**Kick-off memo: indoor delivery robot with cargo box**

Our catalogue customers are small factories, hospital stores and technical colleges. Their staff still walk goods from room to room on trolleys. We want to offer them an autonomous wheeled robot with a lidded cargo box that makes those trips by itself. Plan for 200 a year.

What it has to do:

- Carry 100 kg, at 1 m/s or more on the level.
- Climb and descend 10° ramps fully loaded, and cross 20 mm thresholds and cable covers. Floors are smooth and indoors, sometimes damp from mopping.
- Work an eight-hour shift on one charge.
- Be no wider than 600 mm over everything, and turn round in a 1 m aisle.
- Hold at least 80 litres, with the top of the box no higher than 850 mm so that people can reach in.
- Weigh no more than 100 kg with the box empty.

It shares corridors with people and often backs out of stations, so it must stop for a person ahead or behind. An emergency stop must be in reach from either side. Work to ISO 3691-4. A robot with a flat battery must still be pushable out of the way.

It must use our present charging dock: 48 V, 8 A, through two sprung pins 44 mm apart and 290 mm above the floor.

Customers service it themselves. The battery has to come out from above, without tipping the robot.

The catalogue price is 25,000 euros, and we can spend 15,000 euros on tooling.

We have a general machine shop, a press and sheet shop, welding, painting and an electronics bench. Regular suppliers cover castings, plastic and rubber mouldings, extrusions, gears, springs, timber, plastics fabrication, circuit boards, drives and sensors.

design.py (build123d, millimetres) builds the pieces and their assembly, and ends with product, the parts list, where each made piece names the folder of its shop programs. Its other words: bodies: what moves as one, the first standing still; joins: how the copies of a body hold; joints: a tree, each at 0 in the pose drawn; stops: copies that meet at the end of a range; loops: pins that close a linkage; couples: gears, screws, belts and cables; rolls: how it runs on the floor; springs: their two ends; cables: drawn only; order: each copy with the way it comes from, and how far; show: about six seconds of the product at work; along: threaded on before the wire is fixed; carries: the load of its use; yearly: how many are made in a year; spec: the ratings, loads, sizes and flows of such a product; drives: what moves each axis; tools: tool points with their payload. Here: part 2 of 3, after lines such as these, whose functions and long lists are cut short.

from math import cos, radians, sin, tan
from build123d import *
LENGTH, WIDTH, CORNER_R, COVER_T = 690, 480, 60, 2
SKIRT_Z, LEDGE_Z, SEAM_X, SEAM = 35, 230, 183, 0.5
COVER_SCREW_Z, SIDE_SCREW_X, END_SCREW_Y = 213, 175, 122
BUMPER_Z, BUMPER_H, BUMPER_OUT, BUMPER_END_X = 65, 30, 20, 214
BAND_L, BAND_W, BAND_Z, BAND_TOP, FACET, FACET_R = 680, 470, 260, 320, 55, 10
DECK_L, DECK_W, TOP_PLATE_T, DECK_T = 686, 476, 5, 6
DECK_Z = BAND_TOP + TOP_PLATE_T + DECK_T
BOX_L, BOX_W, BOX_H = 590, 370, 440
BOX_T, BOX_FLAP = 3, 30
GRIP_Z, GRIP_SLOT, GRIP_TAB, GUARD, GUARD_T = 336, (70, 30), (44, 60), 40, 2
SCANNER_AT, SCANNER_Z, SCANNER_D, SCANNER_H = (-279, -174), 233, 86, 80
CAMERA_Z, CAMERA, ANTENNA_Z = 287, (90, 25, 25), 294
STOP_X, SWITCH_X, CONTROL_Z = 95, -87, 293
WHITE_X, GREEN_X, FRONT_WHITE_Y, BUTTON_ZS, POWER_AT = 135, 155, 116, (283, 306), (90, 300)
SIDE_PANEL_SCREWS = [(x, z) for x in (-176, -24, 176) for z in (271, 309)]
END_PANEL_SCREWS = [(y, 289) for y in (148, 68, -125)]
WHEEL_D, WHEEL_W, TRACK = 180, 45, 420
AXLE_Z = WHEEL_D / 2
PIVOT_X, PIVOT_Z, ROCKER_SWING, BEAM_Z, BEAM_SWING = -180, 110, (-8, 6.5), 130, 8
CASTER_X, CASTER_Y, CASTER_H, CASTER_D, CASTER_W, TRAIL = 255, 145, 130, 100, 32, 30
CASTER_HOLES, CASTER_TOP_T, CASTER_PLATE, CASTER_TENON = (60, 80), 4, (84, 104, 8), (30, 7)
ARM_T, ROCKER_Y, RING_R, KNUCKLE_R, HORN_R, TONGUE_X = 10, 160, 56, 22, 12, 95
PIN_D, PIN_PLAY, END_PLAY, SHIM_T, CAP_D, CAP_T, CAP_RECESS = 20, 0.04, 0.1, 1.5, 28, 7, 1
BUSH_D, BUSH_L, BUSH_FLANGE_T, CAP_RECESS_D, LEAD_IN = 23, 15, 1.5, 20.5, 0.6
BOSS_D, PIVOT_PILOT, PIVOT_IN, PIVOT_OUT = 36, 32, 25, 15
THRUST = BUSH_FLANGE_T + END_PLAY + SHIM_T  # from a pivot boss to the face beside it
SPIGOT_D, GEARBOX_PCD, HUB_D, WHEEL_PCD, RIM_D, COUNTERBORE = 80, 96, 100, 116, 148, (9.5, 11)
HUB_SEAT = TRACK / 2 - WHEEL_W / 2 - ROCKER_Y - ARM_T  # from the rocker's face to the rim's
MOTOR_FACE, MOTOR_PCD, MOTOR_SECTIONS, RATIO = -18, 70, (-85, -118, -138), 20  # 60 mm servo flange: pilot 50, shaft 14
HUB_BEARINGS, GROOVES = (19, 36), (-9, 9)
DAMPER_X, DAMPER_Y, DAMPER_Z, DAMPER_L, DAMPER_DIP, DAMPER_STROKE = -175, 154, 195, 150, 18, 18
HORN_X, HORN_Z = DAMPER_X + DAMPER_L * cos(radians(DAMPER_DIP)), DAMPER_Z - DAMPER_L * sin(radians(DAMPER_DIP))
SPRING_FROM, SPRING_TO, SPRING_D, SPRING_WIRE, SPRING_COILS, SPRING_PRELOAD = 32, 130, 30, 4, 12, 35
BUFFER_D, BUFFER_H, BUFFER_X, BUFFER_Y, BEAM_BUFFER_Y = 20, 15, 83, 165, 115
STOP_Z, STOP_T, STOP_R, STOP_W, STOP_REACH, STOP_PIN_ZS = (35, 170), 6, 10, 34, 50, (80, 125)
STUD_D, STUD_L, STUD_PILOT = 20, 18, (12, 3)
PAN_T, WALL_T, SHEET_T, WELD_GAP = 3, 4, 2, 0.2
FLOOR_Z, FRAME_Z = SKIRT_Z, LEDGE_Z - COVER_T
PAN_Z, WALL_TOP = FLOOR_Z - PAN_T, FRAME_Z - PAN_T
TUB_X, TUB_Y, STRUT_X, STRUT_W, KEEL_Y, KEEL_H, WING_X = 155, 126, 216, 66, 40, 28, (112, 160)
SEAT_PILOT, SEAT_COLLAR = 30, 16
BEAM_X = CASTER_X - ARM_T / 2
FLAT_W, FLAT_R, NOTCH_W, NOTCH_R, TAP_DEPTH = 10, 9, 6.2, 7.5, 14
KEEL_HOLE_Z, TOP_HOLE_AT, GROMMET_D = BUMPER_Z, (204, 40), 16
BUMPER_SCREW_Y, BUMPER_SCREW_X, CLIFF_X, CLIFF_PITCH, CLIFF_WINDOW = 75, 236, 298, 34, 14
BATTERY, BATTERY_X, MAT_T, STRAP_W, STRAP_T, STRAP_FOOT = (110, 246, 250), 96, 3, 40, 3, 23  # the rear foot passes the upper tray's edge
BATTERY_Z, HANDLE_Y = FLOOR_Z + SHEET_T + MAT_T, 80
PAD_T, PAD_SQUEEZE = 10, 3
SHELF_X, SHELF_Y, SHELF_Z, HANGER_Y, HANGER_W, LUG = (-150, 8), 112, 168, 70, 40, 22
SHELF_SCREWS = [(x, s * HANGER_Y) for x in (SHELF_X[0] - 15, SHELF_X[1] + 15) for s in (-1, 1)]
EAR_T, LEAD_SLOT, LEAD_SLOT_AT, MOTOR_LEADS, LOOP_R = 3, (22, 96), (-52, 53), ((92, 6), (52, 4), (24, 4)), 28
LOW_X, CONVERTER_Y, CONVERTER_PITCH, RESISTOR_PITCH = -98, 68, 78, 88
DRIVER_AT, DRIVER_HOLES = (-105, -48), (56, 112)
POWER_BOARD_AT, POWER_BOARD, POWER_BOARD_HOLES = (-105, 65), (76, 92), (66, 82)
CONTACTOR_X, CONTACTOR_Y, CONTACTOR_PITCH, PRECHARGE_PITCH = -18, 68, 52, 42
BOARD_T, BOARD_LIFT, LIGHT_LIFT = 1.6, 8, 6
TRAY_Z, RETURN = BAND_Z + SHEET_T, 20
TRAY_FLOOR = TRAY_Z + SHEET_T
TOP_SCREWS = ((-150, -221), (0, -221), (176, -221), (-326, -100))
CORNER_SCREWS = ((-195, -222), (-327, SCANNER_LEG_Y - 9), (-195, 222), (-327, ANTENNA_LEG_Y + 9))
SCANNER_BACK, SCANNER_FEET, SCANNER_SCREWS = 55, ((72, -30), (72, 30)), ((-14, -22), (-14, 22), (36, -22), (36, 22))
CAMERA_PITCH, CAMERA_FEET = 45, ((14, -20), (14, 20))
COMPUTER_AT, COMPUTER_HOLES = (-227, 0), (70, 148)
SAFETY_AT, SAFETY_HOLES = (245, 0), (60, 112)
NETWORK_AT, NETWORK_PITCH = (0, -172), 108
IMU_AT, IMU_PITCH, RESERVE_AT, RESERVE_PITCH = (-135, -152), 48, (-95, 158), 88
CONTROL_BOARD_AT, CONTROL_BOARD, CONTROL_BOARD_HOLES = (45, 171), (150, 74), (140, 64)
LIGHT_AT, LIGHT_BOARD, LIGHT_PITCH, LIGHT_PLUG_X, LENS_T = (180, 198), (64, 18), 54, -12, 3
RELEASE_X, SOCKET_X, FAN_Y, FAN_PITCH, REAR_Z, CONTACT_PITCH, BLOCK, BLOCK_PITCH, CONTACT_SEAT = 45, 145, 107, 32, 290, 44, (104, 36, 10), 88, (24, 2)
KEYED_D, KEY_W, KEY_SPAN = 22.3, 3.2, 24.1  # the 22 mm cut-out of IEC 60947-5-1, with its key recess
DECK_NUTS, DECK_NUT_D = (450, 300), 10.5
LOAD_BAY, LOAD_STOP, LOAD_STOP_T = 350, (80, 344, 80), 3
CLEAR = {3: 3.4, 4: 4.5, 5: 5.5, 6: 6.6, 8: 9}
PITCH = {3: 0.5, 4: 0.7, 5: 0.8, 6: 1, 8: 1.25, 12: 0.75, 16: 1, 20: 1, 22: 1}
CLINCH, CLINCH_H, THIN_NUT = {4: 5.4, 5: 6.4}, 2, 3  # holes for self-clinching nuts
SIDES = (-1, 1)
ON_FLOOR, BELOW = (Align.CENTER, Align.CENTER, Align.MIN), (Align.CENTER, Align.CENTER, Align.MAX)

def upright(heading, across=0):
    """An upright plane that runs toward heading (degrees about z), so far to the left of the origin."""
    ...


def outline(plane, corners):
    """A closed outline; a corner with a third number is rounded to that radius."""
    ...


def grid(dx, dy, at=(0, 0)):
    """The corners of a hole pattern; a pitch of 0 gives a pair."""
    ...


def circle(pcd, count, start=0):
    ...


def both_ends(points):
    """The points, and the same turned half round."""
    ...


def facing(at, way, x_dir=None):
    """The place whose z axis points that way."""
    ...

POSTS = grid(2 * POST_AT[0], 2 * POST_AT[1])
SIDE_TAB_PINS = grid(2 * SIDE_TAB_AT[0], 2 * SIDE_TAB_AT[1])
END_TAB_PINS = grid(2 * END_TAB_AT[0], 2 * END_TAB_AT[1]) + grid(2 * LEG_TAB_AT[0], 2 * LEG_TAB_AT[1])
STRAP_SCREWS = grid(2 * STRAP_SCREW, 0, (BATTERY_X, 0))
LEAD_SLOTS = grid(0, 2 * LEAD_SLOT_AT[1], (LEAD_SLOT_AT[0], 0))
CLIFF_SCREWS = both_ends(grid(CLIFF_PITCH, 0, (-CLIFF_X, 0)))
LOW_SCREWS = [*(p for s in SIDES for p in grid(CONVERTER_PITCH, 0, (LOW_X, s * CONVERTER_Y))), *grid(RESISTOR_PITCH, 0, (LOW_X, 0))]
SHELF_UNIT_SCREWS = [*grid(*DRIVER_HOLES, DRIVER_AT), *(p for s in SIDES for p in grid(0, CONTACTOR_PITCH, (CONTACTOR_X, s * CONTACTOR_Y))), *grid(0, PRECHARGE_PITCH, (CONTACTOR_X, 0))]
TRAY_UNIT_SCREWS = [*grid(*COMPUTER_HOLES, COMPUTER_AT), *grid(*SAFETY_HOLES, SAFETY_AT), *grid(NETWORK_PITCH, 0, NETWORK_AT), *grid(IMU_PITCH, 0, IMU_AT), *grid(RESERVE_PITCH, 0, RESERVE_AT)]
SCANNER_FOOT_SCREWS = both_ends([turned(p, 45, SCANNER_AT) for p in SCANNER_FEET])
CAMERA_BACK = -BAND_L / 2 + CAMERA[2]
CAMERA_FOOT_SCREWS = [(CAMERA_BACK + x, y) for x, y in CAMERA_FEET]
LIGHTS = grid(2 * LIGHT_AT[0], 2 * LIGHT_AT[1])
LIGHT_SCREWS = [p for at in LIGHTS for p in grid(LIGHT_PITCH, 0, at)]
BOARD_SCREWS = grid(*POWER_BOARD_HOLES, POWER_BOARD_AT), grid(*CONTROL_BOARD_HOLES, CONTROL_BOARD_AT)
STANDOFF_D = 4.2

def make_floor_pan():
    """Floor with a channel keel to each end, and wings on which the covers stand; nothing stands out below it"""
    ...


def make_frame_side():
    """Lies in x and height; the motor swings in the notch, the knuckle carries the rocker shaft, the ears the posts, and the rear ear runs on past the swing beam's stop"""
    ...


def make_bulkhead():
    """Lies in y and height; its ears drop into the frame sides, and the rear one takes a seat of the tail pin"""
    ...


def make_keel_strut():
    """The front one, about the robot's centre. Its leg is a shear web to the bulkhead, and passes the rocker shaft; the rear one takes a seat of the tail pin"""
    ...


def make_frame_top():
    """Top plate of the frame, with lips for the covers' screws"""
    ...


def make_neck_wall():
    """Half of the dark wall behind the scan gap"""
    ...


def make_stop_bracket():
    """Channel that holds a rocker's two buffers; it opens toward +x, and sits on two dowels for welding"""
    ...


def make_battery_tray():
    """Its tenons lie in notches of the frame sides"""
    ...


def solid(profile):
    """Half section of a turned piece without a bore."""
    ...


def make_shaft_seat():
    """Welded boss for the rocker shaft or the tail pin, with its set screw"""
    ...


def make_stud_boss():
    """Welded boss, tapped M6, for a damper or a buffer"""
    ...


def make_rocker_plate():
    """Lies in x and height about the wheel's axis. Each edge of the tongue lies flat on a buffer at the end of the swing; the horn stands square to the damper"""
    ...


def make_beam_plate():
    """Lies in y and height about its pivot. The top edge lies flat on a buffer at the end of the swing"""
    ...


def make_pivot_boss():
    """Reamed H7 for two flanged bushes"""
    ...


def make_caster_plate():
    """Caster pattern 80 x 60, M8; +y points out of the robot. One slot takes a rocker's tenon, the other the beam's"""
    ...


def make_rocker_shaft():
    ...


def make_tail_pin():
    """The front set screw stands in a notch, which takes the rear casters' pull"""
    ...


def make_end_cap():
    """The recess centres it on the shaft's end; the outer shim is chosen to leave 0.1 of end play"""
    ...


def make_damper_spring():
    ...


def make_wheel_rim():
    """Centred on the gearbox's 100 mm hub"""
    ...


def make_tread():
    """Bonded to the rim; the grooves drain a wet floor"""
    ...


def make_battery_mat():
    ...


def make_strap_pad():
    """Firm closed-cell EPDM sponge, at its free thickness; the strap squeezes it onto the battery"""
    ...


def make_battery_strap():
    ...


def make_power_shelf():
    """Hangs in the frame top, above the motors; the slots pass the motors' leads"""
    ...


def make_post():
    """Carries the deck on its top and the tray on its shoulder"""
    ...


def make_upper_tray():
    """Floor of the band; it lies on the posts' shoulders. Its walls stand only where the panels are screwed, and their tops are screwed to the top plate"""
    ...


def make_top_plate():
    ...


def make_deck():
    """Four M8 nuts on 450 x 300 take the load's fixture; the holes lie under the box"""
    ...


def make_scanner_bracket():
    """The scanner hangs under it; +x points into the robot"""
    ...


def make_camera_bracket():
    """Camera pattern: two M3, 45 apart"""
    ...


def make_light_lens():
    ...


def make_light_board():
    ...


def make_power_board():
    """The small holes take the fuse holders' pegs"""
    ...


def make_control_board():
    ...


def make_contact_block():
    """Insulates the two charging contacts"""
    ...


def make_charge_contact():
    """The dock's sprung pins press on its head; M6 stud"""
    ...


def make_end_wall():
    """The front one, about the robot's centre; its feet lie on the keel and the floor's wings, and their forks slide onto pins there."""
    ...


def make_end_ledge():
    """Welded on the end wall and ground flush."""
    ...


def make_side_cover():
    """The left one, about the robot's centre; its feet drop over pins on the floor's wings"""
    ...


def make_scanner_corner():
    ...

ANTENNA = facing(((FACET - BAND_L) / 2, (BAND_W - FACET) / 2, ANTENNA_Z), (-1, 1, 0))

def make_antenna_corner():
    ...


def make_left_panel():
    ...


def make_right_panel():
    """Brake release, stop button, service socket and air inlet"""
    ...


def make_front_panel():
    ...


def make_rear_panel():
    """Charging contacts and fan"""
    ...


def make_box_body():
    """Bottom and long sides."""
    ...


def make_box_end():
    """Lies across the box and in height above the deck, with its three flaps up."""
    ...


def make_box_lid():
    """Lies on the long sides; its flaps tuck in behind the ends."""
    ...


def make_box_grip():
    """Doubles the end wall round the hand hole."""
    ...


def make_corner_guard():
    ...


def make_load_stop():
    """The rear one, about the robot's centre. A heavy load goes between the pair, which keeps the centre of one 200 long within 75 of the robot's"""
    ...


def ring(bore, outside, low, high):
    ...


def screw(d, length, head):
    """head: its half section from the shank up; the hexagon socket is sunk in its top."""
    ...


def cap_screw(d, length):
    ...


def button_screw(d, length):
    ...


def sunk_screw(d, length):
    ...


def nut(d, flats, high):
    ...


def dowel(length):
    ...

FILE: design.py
def make_set_screw():
    return screw(6, 8, [(3, 0)])


def make_shoulder_screw():
    return screw(6, 11, [(3, 0), (3.98, 0), (3.98, 12), (6.5, 12), (6.5, 17.5)])


def make_bush():
    with BuildPart() as part:
        revolve(outline(Plane.XZ, [(PIN_D / 2, -BUSH_L), (BUSH_D / 2 - 0.4, -BUSH_L), (BUSH_D / 2 + 0.02, 0.8 - BUSH_L), (BUSH_D / 2 + 0.02, 0), (15, 0), (15, BUSH_FLANGE_T), (PIN_D / 2, BUSH_FLANGE_T)]))
    return part.part


def make_buffer():
    with BuildPart() as part:
        revolve(solid([(3, -STOP_T), (3, 0), (BUFFER_D / 2, 0), (BUFFER_D / 2, BUFFER_H, 1.5)]))
    return part.part


def make_grommet(wall):
    r = GROMMET_D / 2
    with BuildPart() as part:
        revolve(outline(Plane.XZ, [(r - 2, -1.5), (r + 2, -1.5), (r + 2, 0), (r, 0), (r, wall), (r + 0.8, wall), (r - 0.5, wall + 1.5), (r - 2, wall + 1.5)]))
    return part.part


def clinch_nut(d):
    r, shank = {4: 7.9, 5: 8.7}[d] / 2, CLINCH[d] / 2
    with BuildPart() as part:
        revolve(outline(Plane.XZ, [(d / 2, -0.9), (shank, -0.9), (shank, 0), (r, 0), (r, CLINCH_H), (d / 2, CLINCH_H)]))
    return part.part


def make_lead_grommet():
    """Split along its middle; it lines a slot of the shelf and grips a motor's three leads."""
    with BuildPart() as part:
        for z, high, more in ((-1.5, 1.5, 1.6), (0, SHEET_T, 0), (SHEET_T, 3, 4)):
            with BuildSketch(Plane.XY.offset(z)):
                RectangleRounded(LEAD_SLOT[0] + more, LEAD_SLOT[1] + more, 6 + more / 2)
            extrude(amount=high)
        for y, d in MOTOR_LEADS:
            with Locations((0, y - LEAD_SLOT_AT[1])):
                Hole(d / 2)
    return part.part


def make_deck_nut():
    with BuildPart() as part:
        revolve(outline(Plane.XZ, [(4, -1.4), (5.25, -1.4), (5.25, 0), (6.35, 0), (6.35, 5.5), (4, 5.5)]))
    return part.part


def make_ring_lug():
    with BuildPart() as part:
        with BuildSketch():
            Circle(6)
            with Locations((0, -7)):
                Rectangle(6, 8)
            Circle(3.2, mode=Mode.SUBTRACT)
        extrude(amount=1)
    return part.part


# ---- Bought running gear; z points out of the robot, from the rocker's outer face

def make_gearbox_spindle():
    with BuildPart() as part:
        revolve(outline(Plane.XZ, [(25.02, MOTOR_FACE), (SPIGOT_D / 2 - 1, MOTOR_FACE), (SPIGOT_D / 2 - 0.02, MOTOR_FACE + 1), (SPIGOT_D / 2 - 0.02, 0), (55, 0), (55, 9), (35, 9), (35, 48),
                                   (11.05, 48), (11.05, MOTOR_FACE + 3.5), (25.02, MOTOR_FACE + 3.5)]))
        with Locations(*circle(GEARBOX_PCD, 6, 30)):
            Hole(6 / 2)
        with Locations(*[(*p, MOTOR_FACE) for p in circle(MOTOR_PCD, 4, 45)]):
            Hole(5 / 2, 12)
    return part.part


def make_gearbox_hub():
    top, r = HUB_SEAT + WHEEL_W, HUB_D / 2 - 0.02
    with BuildPart() as part:
        revolve(outline(Plane.XZ, [(0, top - 5), (38, top - 5), (38, 49), (45, 49), (45, 10), (64, 10), (64, HUB_SEAT), (r, HUB_SEAT), (r, top - 1), (r - 1, top), (0, top)]))
        with Locations(*circle(WHEEL_PCD, 8)):
            Hole(5 / 2)
    return part.part


def make_gearbox_input():
    with BuildPart() as part:
        revolve(solid([(11, MOTOR_FACE + 4), (11, 48.1), (14, 48.1), (14, HUB_SEAT + WHEEL_W - 5.1)]))
        with BuildSketch(Plane.XY.offset(MOTOR_FACE)):
            Circle(7)
            with Locations((0, 7)):
                Rectangle(5, 4.6)
        extrude(amount=32, mode=Mode.SUBTRACT)
    return part.part


def motor_section():
    with BuildSketch() as section:
        Rectangle(60, 60)
        with Locations(*grid(60, 60)):
            RectangleRounded(21, 21, 5, mode=Mode.SUBTRACT)
    return section.sketch


MOTOR_PLUGS = (-45, -100, -128)


def motor_part(top, low, room, plug):
    """A length of the motor, with its socket on top."""
    with BuildPart() as part:
        extrude(Plane.XY.offset(low) * motor_section(), top - low)
        with Locations((0, 30, plug)):
            Box(24, 14, 16, align=(Align.CENTER, Align.MIN, Align.CENTER))
        with Locations((0, 0, room[1])):
            Cylinder(room[0] / 2, room[2] - room[1], align=ON_FLOOR, mode=Mode.SUBTRACT)
    return part.part


def make_motor_stator():
    with BuildPart() as part:
        with BuildSketch() as flange:
            Rectangle(60, 60)
            chamfer(flange.vertices(), 3)
        extrude(amount=-8)
        Cylinder(25, 3, align=ON_FLOOR)
        add(motor_part(-8, MOTOR_SECTIONS[0], (33, -75, -15), MOTOR_PLUGS[0]))
        Hole(14.06 / 2)
        with Locations(*circle(MOTOR_PCD, 4, 45)):
            Hole(CLEAR[5] / 2)
    return part.part


def make_motor_brake():
    return motor_part(*MOTOR_SECTIONS[:2], (14.5, MOTOR_SECTIONS[1], MOTOR_SECTIONS[0]), MOTOR_PLUGS[1])


def make_motor_encoder():
    return motor_part(*MOTOR_SECTIONS[1:], (14.5, MOTOR_SECTIONS[2] + 5, MOTOR_SECTIONS[1]), MOTOR_PLUGS[2])


def make_motor_rotor():
    with BuildPart() as part:
        revolve(solid([(7, MOTOR_SECTIONS[2] + 7), (7, -74.9), (16, -74.9), (16, -15.1), (7, -15.1), (7, 29.5), (6.5, 30)]))
        with Locations((0, 7, 17)):
            Box(5, 4, 20)
    return part.part


def make_caster_mount():
    with BuildPart() as part:
        with BuildSketch():
            RectangleRounded(80, 100, 9)
            with Locations(*grid(*CASTER_HOLES)):
                Circle(CLEAR[8] / 2, mode=Mode.SUBTRACT)
        extrude(amount=-CASTER_TOP_T)
        revolve(solid([(14, -23), (14, -20), (10, -20), (10, -10), (32, -10), (32, -1)]))
    return part.part


AXLE = (TRAIL, CASTER_D / 2 - CASTER_H)


def make_caster_fork():
    x, z = AXLE
    with BuildPart() as part:
        add(ring(20.1, 64, -19.95, -10.05))
        for s in SIDES:
            extrude(outline(upright(0, s * 21), [(-22, -15), (x - 12, z - 13, 11), (x + 13, z - 13, 11), (x + 10, -42, 15), (22, -19), (22, -15)]), 2, both=True)
        with BuildSketch(Plane.XZ), Locations(AXLE):
            Circle(6)
        extrude(amount=27, both=True)
    return part.part


def make_caster_wheel():
    r, w = CASTER_D / 2, CASTER_W / 2
    half = [(6.05, 18.9), (14, 18.9), (14, 8), (38, 8), (38, w), (r, w, 6)]
    with BuildPart() as part:
        revolve(outline(Plane.XZ, half + [(a, -b, *rest) for a, b, *rest in half[::-1]]))
    return part.part


def damper_eye(z):
    with BuildSketch(Plane.XZ) as eye:
        with Locations((0, z)):
            Circle(7.5)
            Circle(4.02, mode=Mode.SUBTRACT)
    return eye.sketch


def make_damper_body():
    """Along z from its eye; M20 x 1 outside."""
    with BuildPart() as part:
        revolve(solid([(4, 5), (4, 12), (10, 12), (10, 85)]))
        extrude(damper_eye(0), 5.5, both=True)
        revolve(solid([(6, 54 - DAMPER_STROKE), (6, 60 + DAMPER_STROKE), (4.03, 60 + DAMPER_STROKE), (4.03, 86)]), mode=Mode.SUBTRACT)
    return part.part


def make_damper_rod():
    with BuildPart() as part:
        revolve(solid([(5.97, 54), (5.97, 60), (4, 60), (4, SPRING_TO - 4), (10.5, SPRING_TO - 4), (10.5, SPRING_TO), (16, SPRING_TO), (16, SPRING_TO + 3), (4, SPRING_TO + 3), (4, DAMPER_L - 5)]))
        extrude(damper_eye(DAMPER_L), 5.5, both=True)
    return part.part


def bumper_path():
    x, y = LENGTH / 2, WIDTH / 2
    with BuildLine() as path:
        FilletPolyline((-BUMPER_END_X - 12, -y), (-x, -y), (-x, y), (-BUMPER_END_X - 12, y), radius=CORNER_R)
    return path.wire()


BUMPER_START = Plane((-BUMPER_END_X - 12, -WIDTH / 2, 0), x_dir=(0, -1, 0), z_dir=(-1, 0, 0))
BUMPER_SCREWS = [*(((-LENGTH / 2, s * BUMPER_SCREW_Y, 0), (-1, 0, 0)) for s in SIDES), *(((-BUMPER_SCREW_X, s * WIDTH / 2, 0), (0, s, 0)) for s in SIDES)]


def make_bumper_rail():
    with BuildPart() as part:
        sweep(outline(BUMPER_START, [(0, -9), (6, -9), (6, 9), (0, 9)]), bumper_path())
        with Locations(*[facing(*s) for s in BUMPER_SCREWS]):
            Hole(4 / 2, 8)
    return part.part


def make_bumper():
    """The left cap is the taller: it holds the terminating resistor."""
    h, out = BUMPER_H / 2, BUMPER_OUT
    section = lambda plane, top: outline(plane, [(0, -h), (out + 1, -h, 10), (out + 1, top, 10), (0, top)])
    with BuildPart() as part:
        sweep(outline(BUMPER_START, [(0, -h), (out, -h, 14), (out, h, 14), (0, h), (0, 9), (6, 9), (6, -9), (0, -9)]), bumper_path())
        extrude(section(BUMPER_START, h + 8), 12, dir=(1, 0, 0))
        extrude(section(Plane((-BUMPER_END_X - 12, WIDTH / 2, 0), x_dir=(0, 1, 0), z_dir=(1, 0, 0)), h + 1), 12, dir=(1, 0, 0))
    return part.part


# ---- Bought electrics

def housing(size, holes, sockets=(), fins=0):
    """A case on a base plate with ears for M4 screws; sockets: (middle, size)."""
    with BuildPart() as part:
        with BuildSketch():
            RectangleRounded(*size[:2], 3)
        extrude(amount=size[2])
        with BuildSketch():
            RectangleRounded(max(holes[0] + 12, min(size[0], 24)), max(holes[1] + 12, min(size[1], 24)), 2)
            with Locations(*grid(*holes)):
                Circle(CLEAR[4] / 2, mode=Mode.SUBTRACT)
        extrude(amount=EAR_T)
        if fins:
            with Locations((0, 0, size[2])), GridLocations(0, size[1] / (fins + 1), 1, fins):
                Box(size[0] + 2, 4, 10, mode=Mode.SUBTRACT)
        for at, box in sockets:
            with Locations(at):
                Box(*box)
    return part.part


def make_battery():
    """Its two handles leave 92 x 25 for the fingers."""
    x, high = -BATTERY[0] / 2, BATTERY[2]
    post = [(46, high + 25, 6), (46, high - 4), (53, high - 4), (53, high + 32, 12)]
    with BuildPart() as part:
        Box(*BATTERY, align=ON_FLOOR)
        fillet(part.edges(), 4)
        for y, size in ((-80, (20, 32, 16)), (60, (20, 20, 12)), (95, (16, 12, 12))):  # output, charge and data sockets
            with Locations((x, y, high - 16)):
                Box(*size)
        for s in SIDES:
            extrude(outline(upright(0, s * HANDLE_Y), post + [(-a, *rest) for a, *rest in post[::-1]]), 10, both=True)
    return part.part


def make_driver():
    return housing((76, 98, 30), DRIVER_HOLES, [((22, 0, 33), (16, 90, 10)), ((-22, 0, 33), (16, 90, 10))])


def make_converter():
    return housing((64, 74, 30), (CONVERTER_PITCH, 0), [((-22, s * 15, 30), (12, 14, 10)) for s in SIDES], fins=7)


def make_resistor():
    return housing((72, 40, 20), (RESISTOR_PITCH, 0), [((-22, 0, 20), (10, 14, 10))], fins=3)


def make_contactor():
    with BuildPart() as part:
        add(housing((24, 24, 6), (0, CONTACTOR_PITCH)))
        Cylinder(19, 46, align=ON_FLOOR)
        with Locations(*[(0, s * 10, 46) for s in SIDES]):
            Cylinder(5, 10, align=ON_FLOOR)
        with Locations((12, 0, 48)):
            Box(6, 8, 8)
    return part.part


def make_precharge_resistor():
    return housing((28, 28, 15), (0, PRECHARGE_PITCH), [((s * 8, 0, 16), (6, 8, 6)) for s in SIDES])


def make_reserve_battery():
    return housing((76, 54, 24), (RESERVE_PITCH, 0), [((23, s * 12, 24), (10, 8, 4)) for s in SIDES])


def make_imu():
    return housing((36, 28, 14), (IMU_PITCH, 0), [((0, 0, 15), (10, 6, 6))])


def make_cliff_sensor():
    return housing((20, 22, 14), (CLIFF_PITCH, 0), [((0, -2, 15), (8, 8, 6))])


def make_computer():
    """All its sockets face the tray's window."""
    return housing((100, 134, 46), COMPUTER_HOLES, [((50, 0, 20), (4, 120, 22))], fins=13)


def make_safety_controller():
    return housing((90, 98, 44), SAFETY_HOLES, [((0, s * 47, 26), (84, 6, 30)) for s in SIDES])


def make_network_switch():
    return housing((94, 60, 28), (NETWORK_PITCH, 0), [((0, 30, 15), (84, 4, 16))])


def make_scanner():
    """Head down: the body above the tray, +x toward its back."""
    r, low = SCANNER_D / 2, TRAY_FLOOR + 3 - SCANNER_Z
    with BuildPart() as part:
        revolve(solid([(r - 2, 0, 2), (r, low)]))
        with BuildSketch(Plane.XY.offset(low)):
            Circle(r)
            with Locations((SCANNER_BACK / 2, 0)):
                Rectangle(SCANNER_BACK, SCANNER_D)
        extrude(amount=SCANNER_H - low)
        chamfer(part.edges().group_by(Axis.Z)[-1], 2)
        with Locations(*[(*p, SCANNER_H) for p in SCANNER_SCREWS]):
            Hole(5 / 2, 8)
        with Locations(*[facing((42, -r, z), (0, -1, 0)) for z in (51, 69)]):  # M12 sockets: supply and outputs, Ethernet
            Cylinder(7, 12)
    return part.part


def make_camera():
    """z looks out, from its back."""
    with BuildPart() as part:
        with BuildSketch():
            SlotOverall(*CAMERA[:2])
        extrude(amount=CAMERA[2])
        with Locations(*grid(CAMERA_PITCH, 0)):
            Hole(3 / 2, 5)
        for x, d in ((-32, 8), (-17, 9), (0, 12), (20, 12)):
            with Locations((x, 0, CAMERA[2])):
                Hole(d / 2, 1)
    return part.part


def make_camera_lens():
    return ring(6, 12, 0, 1)


KEY_LUG = KEY_W - 0.2, KEY_SPAN - KEYED_D / 2 - 0.2, COVER_T - 0.2


def panel_part(thread, deep, front):
    """A part that goes through a panel from outside: the panel's face is z = 0; front is its half section outside. The 22 mm ones have a lug for the key recess."""
    with BuildPart() as part:
        revolve(solid([(thread / 2 - 1, -deep), (thread / 2 - 1, -12), (thread / 2, -12), (thread / 2, 0), *front]))
        if thread == 22:
            Box(*KEY_LUG, align=(Align.CENTER, Align.MIN, Align.MAX))
    return part.part


def make_button(thread):
    r = thread / 2 + 2
    return panel_part(thread, 24, [(r, 0), (r, 1), (r - 1.5, 2), (r - 2.5, 2), (r - 2.5, 3.5, 1)])


def make_antenna():
    return panel_part(12, 16, [(8, 0), (8, 15, 3)])


def make_service_socket():
    return panel_part(22, 30, [(14, 0), (14, 3), (12, 3), (12, 8, 2)])


def make_release_button():
    """The collar guards it against a chance touch"""
    return panel_part(22, 40, [(14.5, 0), (14.5, 7, 1), (11.5, 7), (11.5, 4)])


def make_stop_button():
    return panel_part(22, 36, [(21, 0), (21, 2), (11, 3), (11, 7)])


def make_stop_mushroom():
    with BuildPart() as part:
        revolve(solid([(15, 7), (15, 16, 5)]))
    return part.part


def make_main_switch():
    """The panel's inner face is z = 0; a lug in the key recess keeps it from turning, and the shaft has a flat."""
    with BuildPart() as part:
        Box(36, 36, 38, align=BELOW)
        revolve(solid([(11, 0), (11, 8), (3, 8), (3, 18)]))
        Box(*KEY_LUG, align=(Align.CENTER, Align.MIN, Align.MIN))
        with Locations((0, 3.5, 13)):
            Box(8, 3, 10, mode=Mode.SUBTRACT)
    return part.part


def make_switch_knob():
    with BuildPart() as part:
        revolve(outline(Plane.XZ, [(15, 3), (19, 3), (18, 12), (0, 12), (0, 9), (15, 9)]))
        with BuildSketch(Plane.XY.offset(12)):
            SlotOverall(34, 10, rotation=90)
        extrude(amount=9)
        with BuildSketch():
            Circle(2.98)
            with Locations((0, 3.5)):
                Rectangle(8, 3, mode=Mode.SUBTRACT)
        extrude(amount=18, mode=Mode.SUBTRACT)
    return part.part


def make_fan():
    with BuildPart() as part:
        with BuildSketch():
            RectangleRounded(40, 40, 3)
            Circle(18.5, mode=Mode.SUBTRACT)
            Circle(9)
            with PolarLocations(13, 7):
                Rectangle(12, 3, rotation=20)
            with Locations(*grid(FAN_PITCH, FAN_PITCH)):
                Circle(3 / 2, mode=Mode.SUBTRACT)
        extrude(amount=-10)
    return part.part


# ---- Places

UP, DOWN = (0, 0, 1), (0, 0, -1)
ENDS = (Rot(0, 0, 0), Rot(0, 0, 180))  # front or left first
ACROSS, ALONG = Plane.YZ.location, Plane.XZ.location


def outward(s, x, y, z):
    """On side s, with z pointing out of the robot and y up."""
    return facing((x, s * y, z), (0, s, 0), (-s, 0, 0))


def on(points, z, way=UP):
    return [facing((*p, z), way) for p in points]


DRIVES = [outward(s, 0, ROCKER_Y + ARM_T, AXLE_Z) for s in SIDES]
MOTORS = [d * Pos(0, 0, MOTOR_FACE) for d in DRIVES]
PIVOTS = [*(outward(s, PIVOT_X, ROCKER_Y, PIVOT_Z) for s in SIDES), Pos(BEAM_X, 0, BEAM_Z) * ACROSS]
SEATS = [*(outward(s, PIVOT_X, TUB_Y, PIVOT_Z) * Rot(0, 0, -90 * s) for s in SIDES), facing((TUB_X + WALL_T, 0, BEAM_Z), (-1, 0, 0), UP), facing((STRUT_X, 0, BEAM_Z), (1, 0, 0), DOWN)]
CASTERS = [Pos(x, y, CASTER_H) for x, y in grid(2 * CASTER_X, 2 * CASTER_Y)]
DAMPERS = [Pos(DAMPER_X, s * DAMPER_Y, DAMPER_Z) * Rot(0, 90 + DAMPER_DIP, 0) for s in SIDES]
DAMPER_WAY = (cos(radians(DAMPER_DIP)), 0, -sin(radians(DAMPER_DIP)))
SCANNERS = [end * Pos(SCANNER_AT) * Rot(0, 0, 45) for end in ENDS]
LEFT_PANEL, RIGHT_PANEL = (end * Pos(0, -BAND_W / 2, 0) * ALONG for end in ENDS)
FRONT_PANEL, REAR_PANEL = (end * facing((-BAND_L / 2, 0, 0), (-1, 0, 0), (0, -1, 0)) for end in ENDS)
INSIDE = Pos(0, 0, -COVER_T)
FLIP = Rot(180, 0, 0)
WHITE_BUTTONS = [*(LEFT_PANEL * Pos(WHITE_X, z) for z in BUTTON_ZS), *(FRONT_PANEL * Pos(-FRONT_WHITE_Y, z) for z in BUTTON_ZS)]
GREEN_BUTTONS = [LEFT_PANEL * Pos(GREEN_X, z) for z in BUTTON_ZS]
POWER_BUTTON = FRONT_PANEL * Pos(-POWER_AT[0], POWER_AT[1])
STOP_BUTTONS = [p * Pos(STOP_X, CONTROL_Z) for p in (LEFT_PANEL, RIGHT_PANEL)]
MAIN_SWITCH, SOCKET, RELEASE = LEFT_PANEL * Pos(SWITCH_X, CONTROL_Z), RIGHT_PANEL * Pos(SOCKET_X, CONTROL_Z), RIGHT_PANEL * Pos(RELEASE_X, CONTROL_Z)
CONTACTS = [REAR_PANEL * Pos(p) * INSIDE for p in grid(CONTACT_PITCH, 0, (0, REAR_Z))]
CAMERA_PLACE = facing((CAMERA_BACK, 0, CAMERA_Z), (-1, 0, 0), (0, -1, 0))
COVER_SCREWS = [*(end * facing((s * SIDE_SCREW_X, -WIDTH / 2, COVER_SCREW_Z), (0, -1, 0)) for end in ENDS for s in SIDES),
                *(end * facing((-LENGTH / 2, s * END_SCREW_Y, COVER_SCREW_Z), (-1, 0, 0)) for end in ENDS for s in SIDES)]
PANEL_SCREWS = [*(p * Pos(at) for p in (LEFT_PANEL, RIGHT_PANEL) for at in SIDE_PANEL_SCREWS), *(p * Pos(-y, z) for p in (FRONT_PANEL, REAR_PANEL) for y, z in END_PANEL_SCREWS[:2])]
BLACK_SCREWS = [p * Pos(-y, z) for p in (FRONT_PANEL, REAR_PANEL) for y, z in END_PANEL_SCREWS[2:]]
BOX_ENDS = [end * Pos(-BOX_L / 2, 0, DECK_Z) * ACROSS for end in ENDS]
SHELF_TOP = SHELF_Z + SHEET_T
BOARD_ZS = SHELF_Z + BOARD_LIFT, TRAY_Z + BOARD_LIFT

if __name__ == "__main__":
    m3, m4, long_m4, m5, m4_nut = button_screw(3, 6), button_screw(4, 6), button_screw(4, 8), button_screw(5, 8), clinch_nut(4)
    side, bulkhead, strut, neck, bracket = make_frame_side(), make_bulkhead(), make_keel_strut(), make_neck_wall(), make_stop_bracket()
    seat, stud, rocker, boss, caster_plate, bush = make_shaft_seat(), make_stud_boss(), make_rocker_plate(), make_pivot_boss(), make_caster_plate(), make_bush()
    buffer, shim, button, converter = make_buffer(), ring(PIN_D + 0.1, 28, 0, SHIM_T), make_button(12), make_converter()

    def copies(piece, places):
        return [place * piece for place in places]

    assembly = Compound(children=[
        Pos(0, 0, PAN_Z) * make_floor_pan(),  # Floor pan-1
        *copies(side, [Pos(0, y, 0) * ALONG for y in (-TUB_Y, TUB_Y + WALL_T)]),  # Frame side
        *copies(bulkhead, [Pos(x, 0, 0) * ACROSS for x in (-TUB_X - WALL_T, TUB_X)]),  # Bulkhead
        *copies(strut, [end * Pos(0, 0, FLOOR_Z) for end in ENDS]),  # Keel strut
        Pos(0, 0, WALL_TOP) * make_frame_top(),  # Frame top-1
        *copies(neck, [end * Pos(0, 0, FRAME_Z) for end in ENDS]),  # Neck wall
        *copies(bracket, [Pos(BUFFER_X, s * (TUB_Y + WALL_T), STOP_Z[0]) * Rot(0, 0, 90 * s) for s in SIDES]),  # Stop bracket
        *copies(dowel(WALL_T + STOP_T), [outward(s, BUFFER_X, TUB_Y, z) for s in SIDES for z in STOP_PIN_ZS]),  # Bracket pin
        Pos(BATTERY_X, 0, FLOOR_Z) * make_battery_tray(),  # Battery tray-1
        *copies(seat, SEATS),  # Shaft seat
        *copies(stud, [*(outward(s, DAMPER_X, TUB_Y + WALL_T, DAMPER_Z) * FLIP for s in SIDES), *(Pos(CASTER_X, s * BEAM_BUFFER_Y, WALL_TOP) for s in SIDES)]),  # Stud boss
        *copies(buffer, [p for s in SIDES for p in (Pos(BUFFER_X, s * BUFFER_Y, STOP_Z[0] + STOP_T), Pos(BUFFER_X, s * BUFFER_Y, STOP_Z[1] - STOP_T) * FLIP)]),  # Buffer
        *copies(buffer, [Pos(CASTER_X, s * BEAM_BUFFER_Y, WALL_TOP - STUD_L) * FLIP for s in SIDES]),  # Buffer
        *copies(make_grommet(WALL_T), [end * Pos(-STRUT_X - WALL_T, 0, KEEL_HOLE_Z) * ACROSS for end in ENDS]),  # Keel grommet
        *copies(make_grommet(PAN_T), on(both_ends([TOP_HOLE_AT])[::-1], FRAME_Z, DOWN)),  # Top grommet
        *copies(dowel(8), on(SIDE_TAB_PINS + END_TAB_PINS, PAN_Z)),  # Cover pin
        *copies(m4_nut, [p * Pos(0, 0, -COVER_T - PAN_T) * FLIP for p in COVER_SCREWS]),  # Lip nut
        *copies(clinch_nut(5), on(SHELF_SCREWS + STRAP_SCREWS, WALL_TOP, DOWN)),  # Frame nut

        outward(1, PIVOT_X, 0, PIVOT_Z) * Rot(0, 0, -90) * make_rocker_shaft(),  # Rocker shaft-1
        facing((TUB_X, 0, BEAM_Z), (1, 0, 0), DOWN) * make_tail_pin(),  # Tail pin-1
        *copies(make_set_screw(), [p * facing((0, r + 8, -SEAT_COLLAR / 2), (0, 1, 0)) for p, r in zip(SEATS, (FLAT_R, FLAT_R, NOTCH_R, FLAT_R))]),  # Set screw
        *copies(rocker, [Pos(0, y, AXLE_Z) * ALONG for y in (-ROCKER_Y, ROCKER_Y + ARM_T)]),  # Rocker plate
        PIVOTS[2] * make_beam_plate(),  # Beam plate-1
        *copies(boss, PIVOTS),  # Pivot boss
        *copies(caster_plate, [c * turn for c, turn in zip(CASTERS, 2 * ENDS[::-1])]),  # Caster plate
        *copies(bush, [p * q for p in PIVOTS for q in (Pos(0, 0, -PIVOT_IN) * FLIP, Pos(0, 0, PIVOT_OUT))]),  # Bush
        *copies(shim, [p * Pos(0, 0, z) for p in PIVOTS for z in (-PIVOT_IN - THRUST, PIVOT_OUT + THRUST - SHIM_T)]),  # Thrust washer
        *copies(make_end_cap(), [p * Pos(0, 0, PIVOT_OUT + THRUST) for p in PIVOTS]),  # End cap
        *copies(sunk_screw(6, 16), [p * Pos(0, 0, PIVOT_OUT + THRUST + CAP_T) for p in PIVOTS]),  # Cap screw
        *copies(make_caster_mount(), CASTERS),  # Caster mount
        *copies(make_caster_fork(), CASTERS),  # Caster fork
        *copies(make_caster_wheel(), [c * Pos(AXLE[0], 0, AXLE[1]) * ALONG for c in CASTERS]),  # Caster wheel
        *copies(cap_screw(8, 12), [c * p for c in CASTERS for p in on(grid(*CASTER_HOLES), -CASTER_TOP_T, DOWN)]),  # Caster screw
        *copies(make_damper_body(), DAMPERS),  # Damper body
        *copies(make_damper_rod(), DAMPERS),  # Damper rod
        *copies(make_damper_spring(), [d * Pos(0, 0, SPRING_FROM) for d in DAMPERS]),  # Damper spring
        *copies(ring(20, 32, SPRING_FROM - 6, SPRING_FROM), DAMPERS),  # Spring collar
        *copies(make_shoulder_screw(), [p for s in SIDES for p in (outward(s, HORN_X, ROCKER_Y, HORN_Z) * FLIP, outward(s, DAMPER_X, TUB_Y + WALL_T + STUD_L, DAMPER_Z))]),  # Damper screw

        *copies(make_gearbox_spindle(), DRIVES),  # Gearbox spindle
        *copies(make_gearbox_hub(), DRIVES),  # Gearbox hub
        *copies(make_gearbox_input(), DRIVES),  # Gearbox sun shaft
        *copies(ring(70, 79.95, 0, 10), [d * Pos(0, 0, z) for d in DRIVES for z in HUB_BEARINGS]),  # Hub bearing inner ring
        *copies(ring(80.05, 90, 0, 10), [d * Pos(0, 0, z) for d in DRIVES for z in HUB_BEARINGS]),  # Hub bearing outer ring
        *copies(ring(70, 90, 10.5, HUB_SEAT), DRIVES),  # Hub lip seal
        *copies(cap_screw(6, 18), [d * p for d in DRIVES for p in on(circle(GEARBOX_PCD, 6, 30), -ARM_T, DOWN)]),  # Gearbox screw
        *copies(make_motor_stator(), MOTORS),  # Motor stator
        *copies(make_motor_rotor(), MOTORS),  # Motor rotor
        *copies(make_motor_brake(), MOTORS),  # Motor brake
        *copies(make_motor_encoder(), MOTORS),  # Motor encoder
        *copies(cap_screw(5, 16), [m * p for m in MOTORS for p in on(circle(MOTOR_PCD, 4, 45), -8, DOWN)]),  # Motor screw
        *copies(make_wheel_rim(), [d * Pos(0, 0, HUB_SEAT) for d in DRIVES]),  # Wheel rim
        *copies(make_tread(), [d * Pos(0, 0, HUB_SEAT) for d in DRIVES]),  # Tread
        *copies(cap_screw(5, 40), [d * p for d in DRIVES for p in on(circle(WHEEL_PCD, 8), HUB_SEAT + WHEEL_W - COUNTERBORE[1])]),  # Wheel screw

        Pos(LOW_X, CONVERTER_Y, FLOOR_Z) * converter,  # Converter 24 V-1
        Pos(LOW_X, -CONVERTER_Y, FLOOR_Z) * converter,  # Converter 12 V-1
        Pos(LOW_X, 0, FLOOR_Z) * make_resistor(),  # Braking resistor-1
        *copies(make_cliff_sensor(), [end * Pos(-CLIFF_X, 0, FLOOR_Z) for end in ENDS]),  # Cliff sensor
        *copies(m4, on(LOW_SCREWS + CLIFF_SCREWS, FLOOR_Z + EAR_T)),  # Floor screw
        Pos(BATTERY_X, 0, FLOOR_Z + SHEET_T) * make_battery_mat(),  # Battery mat-1
        Pos(BATTERY_X, 0, BATTERY_Z) * make_battery(),  # Battery-1
        Pos(BATTERY_X, 0, FRAME_Z) * make_battery_strap(),  # Battery strap-1
        Pos(BATTERY_X, 0, BATTERY_Z + BATTERY[2] - PAD_SQUEEZE) * make_strap_pad(),  # Strap pad-1
        *copies(button_screw(5, 12), on(STRAP_SCREWS, FRAME_Z + STRAP_T)),  # Strap screw
        Pos(0, 0, SHELF_Z) * make_power_shelf(),  # Power shelf-1

        *copies(m4_nut, on(SHELF_UNIT_SCREWS, SHELF_Z, DOWN)),  # Shelf nut
        *copies(make_lead_grommet(), [Pos(*p, SHELF_Z) * turn for p, turn in zip(LEAD_SLOTS, ENDS[::-1])]),  # Lead grommet
        *copies(m5, on(SHELF_SCREWS, FRAME_Z + SHEET_T)),  # Shelf screw
        Pos(*DRIVER_AT, SHELF_TOP) * make_driver(),  # Servo driver-1
        *copies(make_contactor(), [Pos(CONTACTOR_X, s * CONTACTOR_Y, SHELF_TOP) for s in SIDES]),  # Contactor
        Pos(CONTACTOR_X, 0, SHELF_TOP) * make_precharge_resistor(),  # Precharge resistor-1
        *copies(long_m4, on(SHELF_UNIT_SCREWS, SHELF_TOP + EAR_T)),  # Shelf unit screw
        Pos(*POWER_BOARD_AT, BOARD_ZS[0]) * make_power_board(),  # Power board-1

        *copies(make_post(), on(POSTS, FRAME_Z)),  # Post
        *copies(cap_screw(8, 20), on(POSTS, WALL_TOP, DOWN)),  # Post screw
        Pos(0, 0, TRAY_Z) * make_upper_tray(),  # Upper tray-1
        *copies(m4_nut, on(TRAY_UNIT_SCREWS + SCANNER_FOOT_SCREWS + CAMERA_FOOT_SCREWS, TRAY_Z, DOWN) + on(both_ends(TOP_SCREWS), BAND_TOP - SHEET_T, DOWN)),  # Tray nut
        *copies(m4_nut, [p * Pos(0, 0, -COVER_T - SHEET_T) * FLIP for p in PANEL_SCREWS + BLACK_SCREWS]),  # Wall nut
        Pos(*CONTROL_BOARD_AT, BOARD_ZS[1]) * make_control_board(),  # Control board-1
        *copies(ring(3, STANDOFF_D, 0, BOARD_LIFT), on(BOARD_SCREWS[0], SHELF_Z) + on(BOARD_SCREWS[1], TRAY_Z)),  # Board standoff
        *copies(m3, [p for points, z in zip(BOARD_SCREWS, BOARD_ZS) for p in on(points, z + BOARD_T)]),  # Board screw
        *copies(ring(3, STANDOFF_D, 0, LIGHT_LIFT), on(LIGHT_SCREWS, TRAY_Z)),  # Light standoff
        *copies(make_light_board(), [Pos(*p, TRAY_Z + LIGHT_LIFT + BOARD_T) * ENDS[p[0] < 0] * FLIP for p in LIGHTS]),  # Light board
        *copies(m3, on(LIGHT_SCREWS, TRAY_Z + LIGHT_LIFT + BOARD_T)),  # Light screw
        *copies(make_light_lens(), [Pos(*p, TRAY_Z - LENS_T) for p in LIGHTS]),  # Light lens
        Pos(*COMPUTER_AT, TRAY_FLOOR) * make_computer(),  # Computer-1
        Pos(*SAFETY_AT, TRAY_FLOOR) * make_safety_controller(),  # Safety controller-1
        Pos(*NETWORK_AT, TRAY_FLOOR) * make_network_switch(),  # Network switch-1
        Pos(*IMU_AT, TRAY_FLOOR) * make_imu(),  # Inertial unit-1
        Pos(*RESERVE_AT, TRAY_FLOOR) * make_reserve_battery(),  # Reserve battery-1
        *copies(long_m4, on(TRAY_UNIT_SCREWS, TRAY_FLOOR + EAR_T)),  # Tray unit screw
        *copies(make_scanner(), [p * Pos(0, 0, SCANNER_Z) for p in SCANNERS]),  # Scanner
        *copies(make_scanner_bracket(), [p * Pos(0, 0, TRAY_FLOOR) for p in SCANNERS]),  # Scanner bracket
        *copies(m5, [p * q for p in SCANNERS for q in on(SCANNER_SCREWS, SCANNER_Z + SCANNER_H + PAN_T)]),  # Scanner screw
        *copies(long_m4, on(SCANNER_FOOT_SCREWS, TRAY_FLOOR + PAN_T)),  # Bracket screw
        *copies(m4, on(CAMERA_FOOT_SCREWS, TRAY_FLOOR + SHEET_T)),  # Camera foot screw
        CAMERA_PLACE * make_camera(),  # Depth camera-1
        *copies(make_camera_lens(), [CAMERA_PLACE * Pos(x, 0, CAMERA[2] - 1) for x in (0, 20)]),  # Camera lens
        Pos(CAMERA_BACK, 0, TRAY_FLOOR) * make_camera_bracket(),  # Camera bracket-1
        *copies(m3, [CAMERA_PLACE * p for p in on(grid(CAMERA_PITCH, 0), -SHEET_T, DOWN)]),  # Camera screw

        *copies(make_scanner_corner(), [end * Pos(0, 0, BAND_Z) for end in ENDS]),  # Scanner corner
        *copies(make_antenna_corner(), [end * Pos(0, 0, BAND_Z) for end in ENDS]),  # Antenna corner
        *copies(m4, on(both_ends(CORNER_SCREWS), TRAY_FLOOR)),  # Corner screw
        *copies(m4_nut, on(both_ends(CORNER_SCREWS), BAND_Z, DOWN)),  # Corner nut
        *copies(make_antenna(), [end * ANTENNA for end in ENDS]),  # Antenna
        LEFT_PANEL * INSIDE * make_left_panel(),  # Left panel-1
        RIGHT_PANEL * INSIDE * make_right_panel(),  # Right panel-1
        FRONT_PANEL * INSIDE * make_front_panel(),  # Front panel-1
        REAR_PANEL * INSIDE * make_rear_panel(),  # Rear panel-1
        *copies(m4, PANEL_SCREWS),  # Panel screw
        *copies(m4, BLACK_SCREWS),  # Black panel screw
        *copies(button, WHITE_BUTTONS),  # White button
        *copies(button, GREEN_BUTTONS),  # Green button
        POWER_BUTTON * make_button(16),  # Power button-1
        *copies(make_stop_button(), STOP_BUTTONS),  # Stop button
        *copies(make_stop_mushroom(), STOP_BUTTONS),  # Stop mushroom
        MAIN_SWITCH * INSIDE * make_main_switch(),  # Main switch-1
        MAIN_SWITCH * INSIDE * make_switch_knob(),  # Switch knob-1
        SOCKET * make_service_socket(),  # Service socket-1
        RELEASE * make_release_button(),  # Release button-1
        *copies(nut(12, 14, 2.5), [p * INSIDE * FLIP for p in (*WHITE_BUTTONS, *GREEN_BUTTONS, *(end * ANTENNA for end in ENDS))]),  # Small panel nut
        POWER_BUTTON * INSIDE * FLIP * nut(16, 19, 3),  # Button nut-1
        *copies(ring(22, 28, 0, 4), [*(p * INSIDE * FLIP for p in (*STOP_BUTTONS, SOCKET, RELEASE)), MAIN_SWITCH]),  # Panel ring
        REAR_PANEL * Pos(-FAN_Y, REAR_Z) * INSIDE * make_fan(),  # Fan-1
        *copies(button_screw(3, 8), [REAR_PANEL * Pos(p) for p in grid(FAN_PITCH, FAN_PITCH, (-FAN_Y, REAR_Z))]),  # Fan screw
        REAR_PANEL * Pos(0, REAR_Z, -BLOCK[2]) * INSIDE * make_contact_block(),  # Contact block-1
        *copies(button_screw(4, 12), [REAR_PANEL * Pos(p) for p in grid(BLOCK_PITCH, 0, (0, REAR_Z))]),  # Block screw
        *copies(make_charge_contact(), [c * Pos(0, 0, -CONTACT_SEAT[1]) for c in CONTACTS]),  # Charge contact
        *copies(nut(6, 10, THIN_NUT), [c * Pos(0, 0, -BLOCK[2]) * FLIP for c in CONTACTS]),  # Stud nut
        *copies(make_ring_lug(), [c * Pos(0, 0, -BLOCK[2] - THIN_NUT - 1) for c in CONTACTS]),  # Ring lug
        *copies(nut(6, 10, 5.2), [c * Pos(0, 0, -BLOCK[2] - THIN_NUT - 1) * FLIP for c in CONTACTS]),  # Contact nut

        *copies(make_side_cover(), [end * Pos(0, 0, SKIRT_Z) for end in ENDS]),  # Side cover
        *copies(make_end_wall(), [end * Pos(0, 0, SKIRT_Z) for end in ENDS]),  # End wall
        *copies(make_end_ledge(), [end * Pos(0, 0, FRAME_Z) for end in ENDS]),  # End ledge
        *copies(long_m4, COVER_SCREWS),  # Cover screw
        *copies(make_bumper(), [end * Pos(0, 0, BUMPER_Z) for end in ENDS]),  # Bumper
        *copies(make_bumper_rail(), [end * Pos(0, 0, BUMPER_Z) for end in ENDS]),  # Bumper rail
        *copies(m4, [end * Pos(0, 0, BUMPER_Z) * facing(*s) * INSIDE * FLIP for end in ENDS for s in BUMPER_SCREWS]),  # Bumper screw
        Pos(0, 0, BAND_TOP) * make_top_plate(),  # Top plate-1
        *copies(sunk_screw(4, 10), on(both_ends(TOP_SCREWS), BAND_TOP + TOP_PLATE_T)),  # Top screw
        Pos(0, 0, DECK_Z - DECK_T) * make_deck(),  # Deck-1
        *copies(make_deck_nut(), on(grid(*DECK_NUTS), DECK_Z - DECK_T, DOWN)),  # Deck nut
        *copies(sunk_screw(6, 25), on(POSTS, DECK_Z)),  # Deck screw

        Pos(0, 0, DECK_Z) * make_box_body(),  # Box body-1
        *copies(make_box_end(), BOX_ENDS),  # Box end
        *copies(make_box_grip(), [p * Pos(0, GRIP_Z, BOX_T) for p in BOX_ENDS]),  # Box grip
        *copies(make_corner_guard(), [end * Pos(x, BOX_W / 2, DECK_Z + z) * Rot(0, 0, turn) for z in (GUARD / 2, BOX_H - GUARD / 2) for end in ENDS for x, turn in ((BOX_L / 2, 0), (-BOX_L / 2, 90))]),  # Corner guard
        Pos(0, 0, DECK_Z + BOX_H - BOX_T) * make_box_lid(),  # Box lid-1
        *copies(make_load_stop(), [end * Pos(0, 0, DECK_Z + BOX_T) for end in ENDS[::-1]]),  # Load stop
        *copies(ring(8.4, 24, 0, 2), on(grid(*DECK_NUTS), DECK_Z + BOX_T + LOAD_STOP_T)),  # Box washer
        *copies(button_screw(8, 20), on(grid(*DECK_NUTS), DECK_Z + BOX_T + LOAD_STOP_T + 2)),  # Box screw
    ])

# ---- The product

def made(name, material, finish):
    return {name: {"folder": name.lower().replace(" ", "_"), "material": material, "finish": finish}}


def bought(name, what, finish=None, grams=None, material=None, threads=None):
    given = {"bought": what, "finish": finish, "grams": grams, "material": material, "threads": threads}
    return {name: {key: value for key, value in given.items() if value}}


def thread(d, start, end, at=((0, 0),), male=False):
    return [{"male": male, "d": d, "pitch": PITCH[d], "from": [*p, start], "to": [*p, end]} for p in at]


def some(name, first, last=None):
    return [f"{name}-{k}" for k in range(first, (last or first) + 1)]


S235, S355, DC01, SHEET_ALU, BAR_ALU = "mild steel S235", "structural steel S355", "steel DC01", "aluminium 5052-H32", "aluminium 6061-T6"
BLACK, WHITE, RED, GREY = "#202226 paint", "#f1f1ee paint", "#cf3a30 plastic", "#55595f paint"
MOTOR = "brushless servo motor 48 V 400 W 1.27 Nm 3000 rpm, 60 mm frame, with 24 V spring brake 1.3 Nm and safety encoder 2500 ppr, IP65"
GEARBOX = "planetary hub gearbox 20:1, 60 Nm, on two 6814 bearings with lip seal, IP65"
CASTER, DAMPER = "swivel castor 100 mm, polyurethane, sealed, 150 kg", "hydraulic damper 150 mm between eyes, 36 mm stroke, 5 N s/mm"
EDGE, STOP, DEPTH = "safety edge 30 x 20 on aluminium rail, 24 V, 8k2, formed to R60", "emergency stop button 22 mm, 2 NC, 24 V 3 A", "USB depth camera 5 V 2 W, 90 x 25 x 25"

pieces = {}
for names, material, finish in (
        (("Floor pan", "Frame side", "Bulkhead", "Keel strut", "Frame top", "Neck wall", "Battery tray", "Shaft seat", "Stud boss"), S235, BLACK),
        (("Rocker plate", "Beam plate"), S355, GREY), (("Pivot boss", "Caster plate"), S235, GREY),
        (("Rocker shaft", "Tail pin"), "hardened shaft steel", "steel"), (("End cap",), "free-cutting steel 11SMnPb30", "zinc steel"), (("Damper spring",), "spring steel", "#c8281e paint"),
        (("Wheel rim", "Post"), BAR_ALU, "aluminium"), (("Tread",), "rubber NR", "#a8432c rubber"), (("Battery mat",), "rubber EPDM", "black rubber"), (("Strap pad",), "foam", "black rubber"),
        (("Battery strap", "Power shelf", "Scanner bracket", "Camera bracket"), DC01, "zinc steel"), (("Stop bracket", "Upper tray"), S355, BLACK),
        (("Top plate", "Left panel", "Right panel", "Front panel", "Rear panel"), SHEET_ALU, BLACK), (("Deck",), BAR_ALU, WHITE),
        (("Side cover", "End wall", "End ledge"), SHEET_ALU, WHITE), (("Scanner corner", "Antenna corner"), DC01, WHITE),
        (("Light lens",), "acrylic", "#a6f04a plastic"), (("Light board", "Power board", "Control board"), "FR4", "green plastic"),
        (("Contact block",), "acetal (POM)", "black plastic"), (("Charge contact",), "brass C360", "nickel"),
        (("Box body", "Box end", "Box lid"), "PP", RED), (("Box grip",), "PP", "#5a2a26 plastic"), (("Corner guard",), "PP", "#e58f88 plastic"), (("Load stop",), SHEET_ALU, "aluminium")):
    for name in names:
        pieces |= made(name, material, finish)
for names, what in (
        (("Shelf unit screw", "Tray unit screw", "Bracket screw", "Cover screw"), "ISO7380 M4x8"), (("Cover pin",), "ISO2338 5x8"), (("Bracket pin",), "ISO2338 5x10"),
        (("Floor screw", "Camera foot screw", "Corner screw", "Panel screw", "Bumper screw"), "ISO7380 M4x6"),
        (("Lip nut", "Shelf nut", "Tray nut", "Wall nut", "Corner nut"), "CLINCH M4"), (("Frame nut",), "CLINCH M5"), (("Stud nut",), "ISO4035 M6"),
        (("Board screw", "Light screw", "Camera screw"), "ISO7380 M3x6"), (("Shelf screw", "Scanner screw"), "ISO7380 M5x8"), (("Strap screw",), "ISO7380 M5x12"),
        (("Fan screw",), "ISO7380 M3x8"), (("Block screw",), "ISO7380 M4x12"), (("Box screw",), "ISO7380 M8x20"), (("Set screw",), "ISO4026 M6x8"),
        (("Caster screw",), "ISO4762 M8x12"), (("Gearbox screw",), "ISO4762 M6x18"), (("Motor screw",), "ISO4762 M5x16"), (("Wheel screw",), "ISO4762 M5x40"), (("Post screw",), "ISO4762 M8x20"),
        (("Cap screw",), "ISO10642 M6x16"), (("Top screw",), "ISO10642 M4x10"), (("Deck screw",), "ISO10642 M6x25"), (("Contact nut",), "ISO4032 M6"),
        (("Board standoff",), "STANDOFF M3x8"), (("Light standoff",), "STANDOFF M3x6")):
    for name in names:
        pieces |= bought(name, what, "stainless steel" if what.startswith("ISO7380") else None)
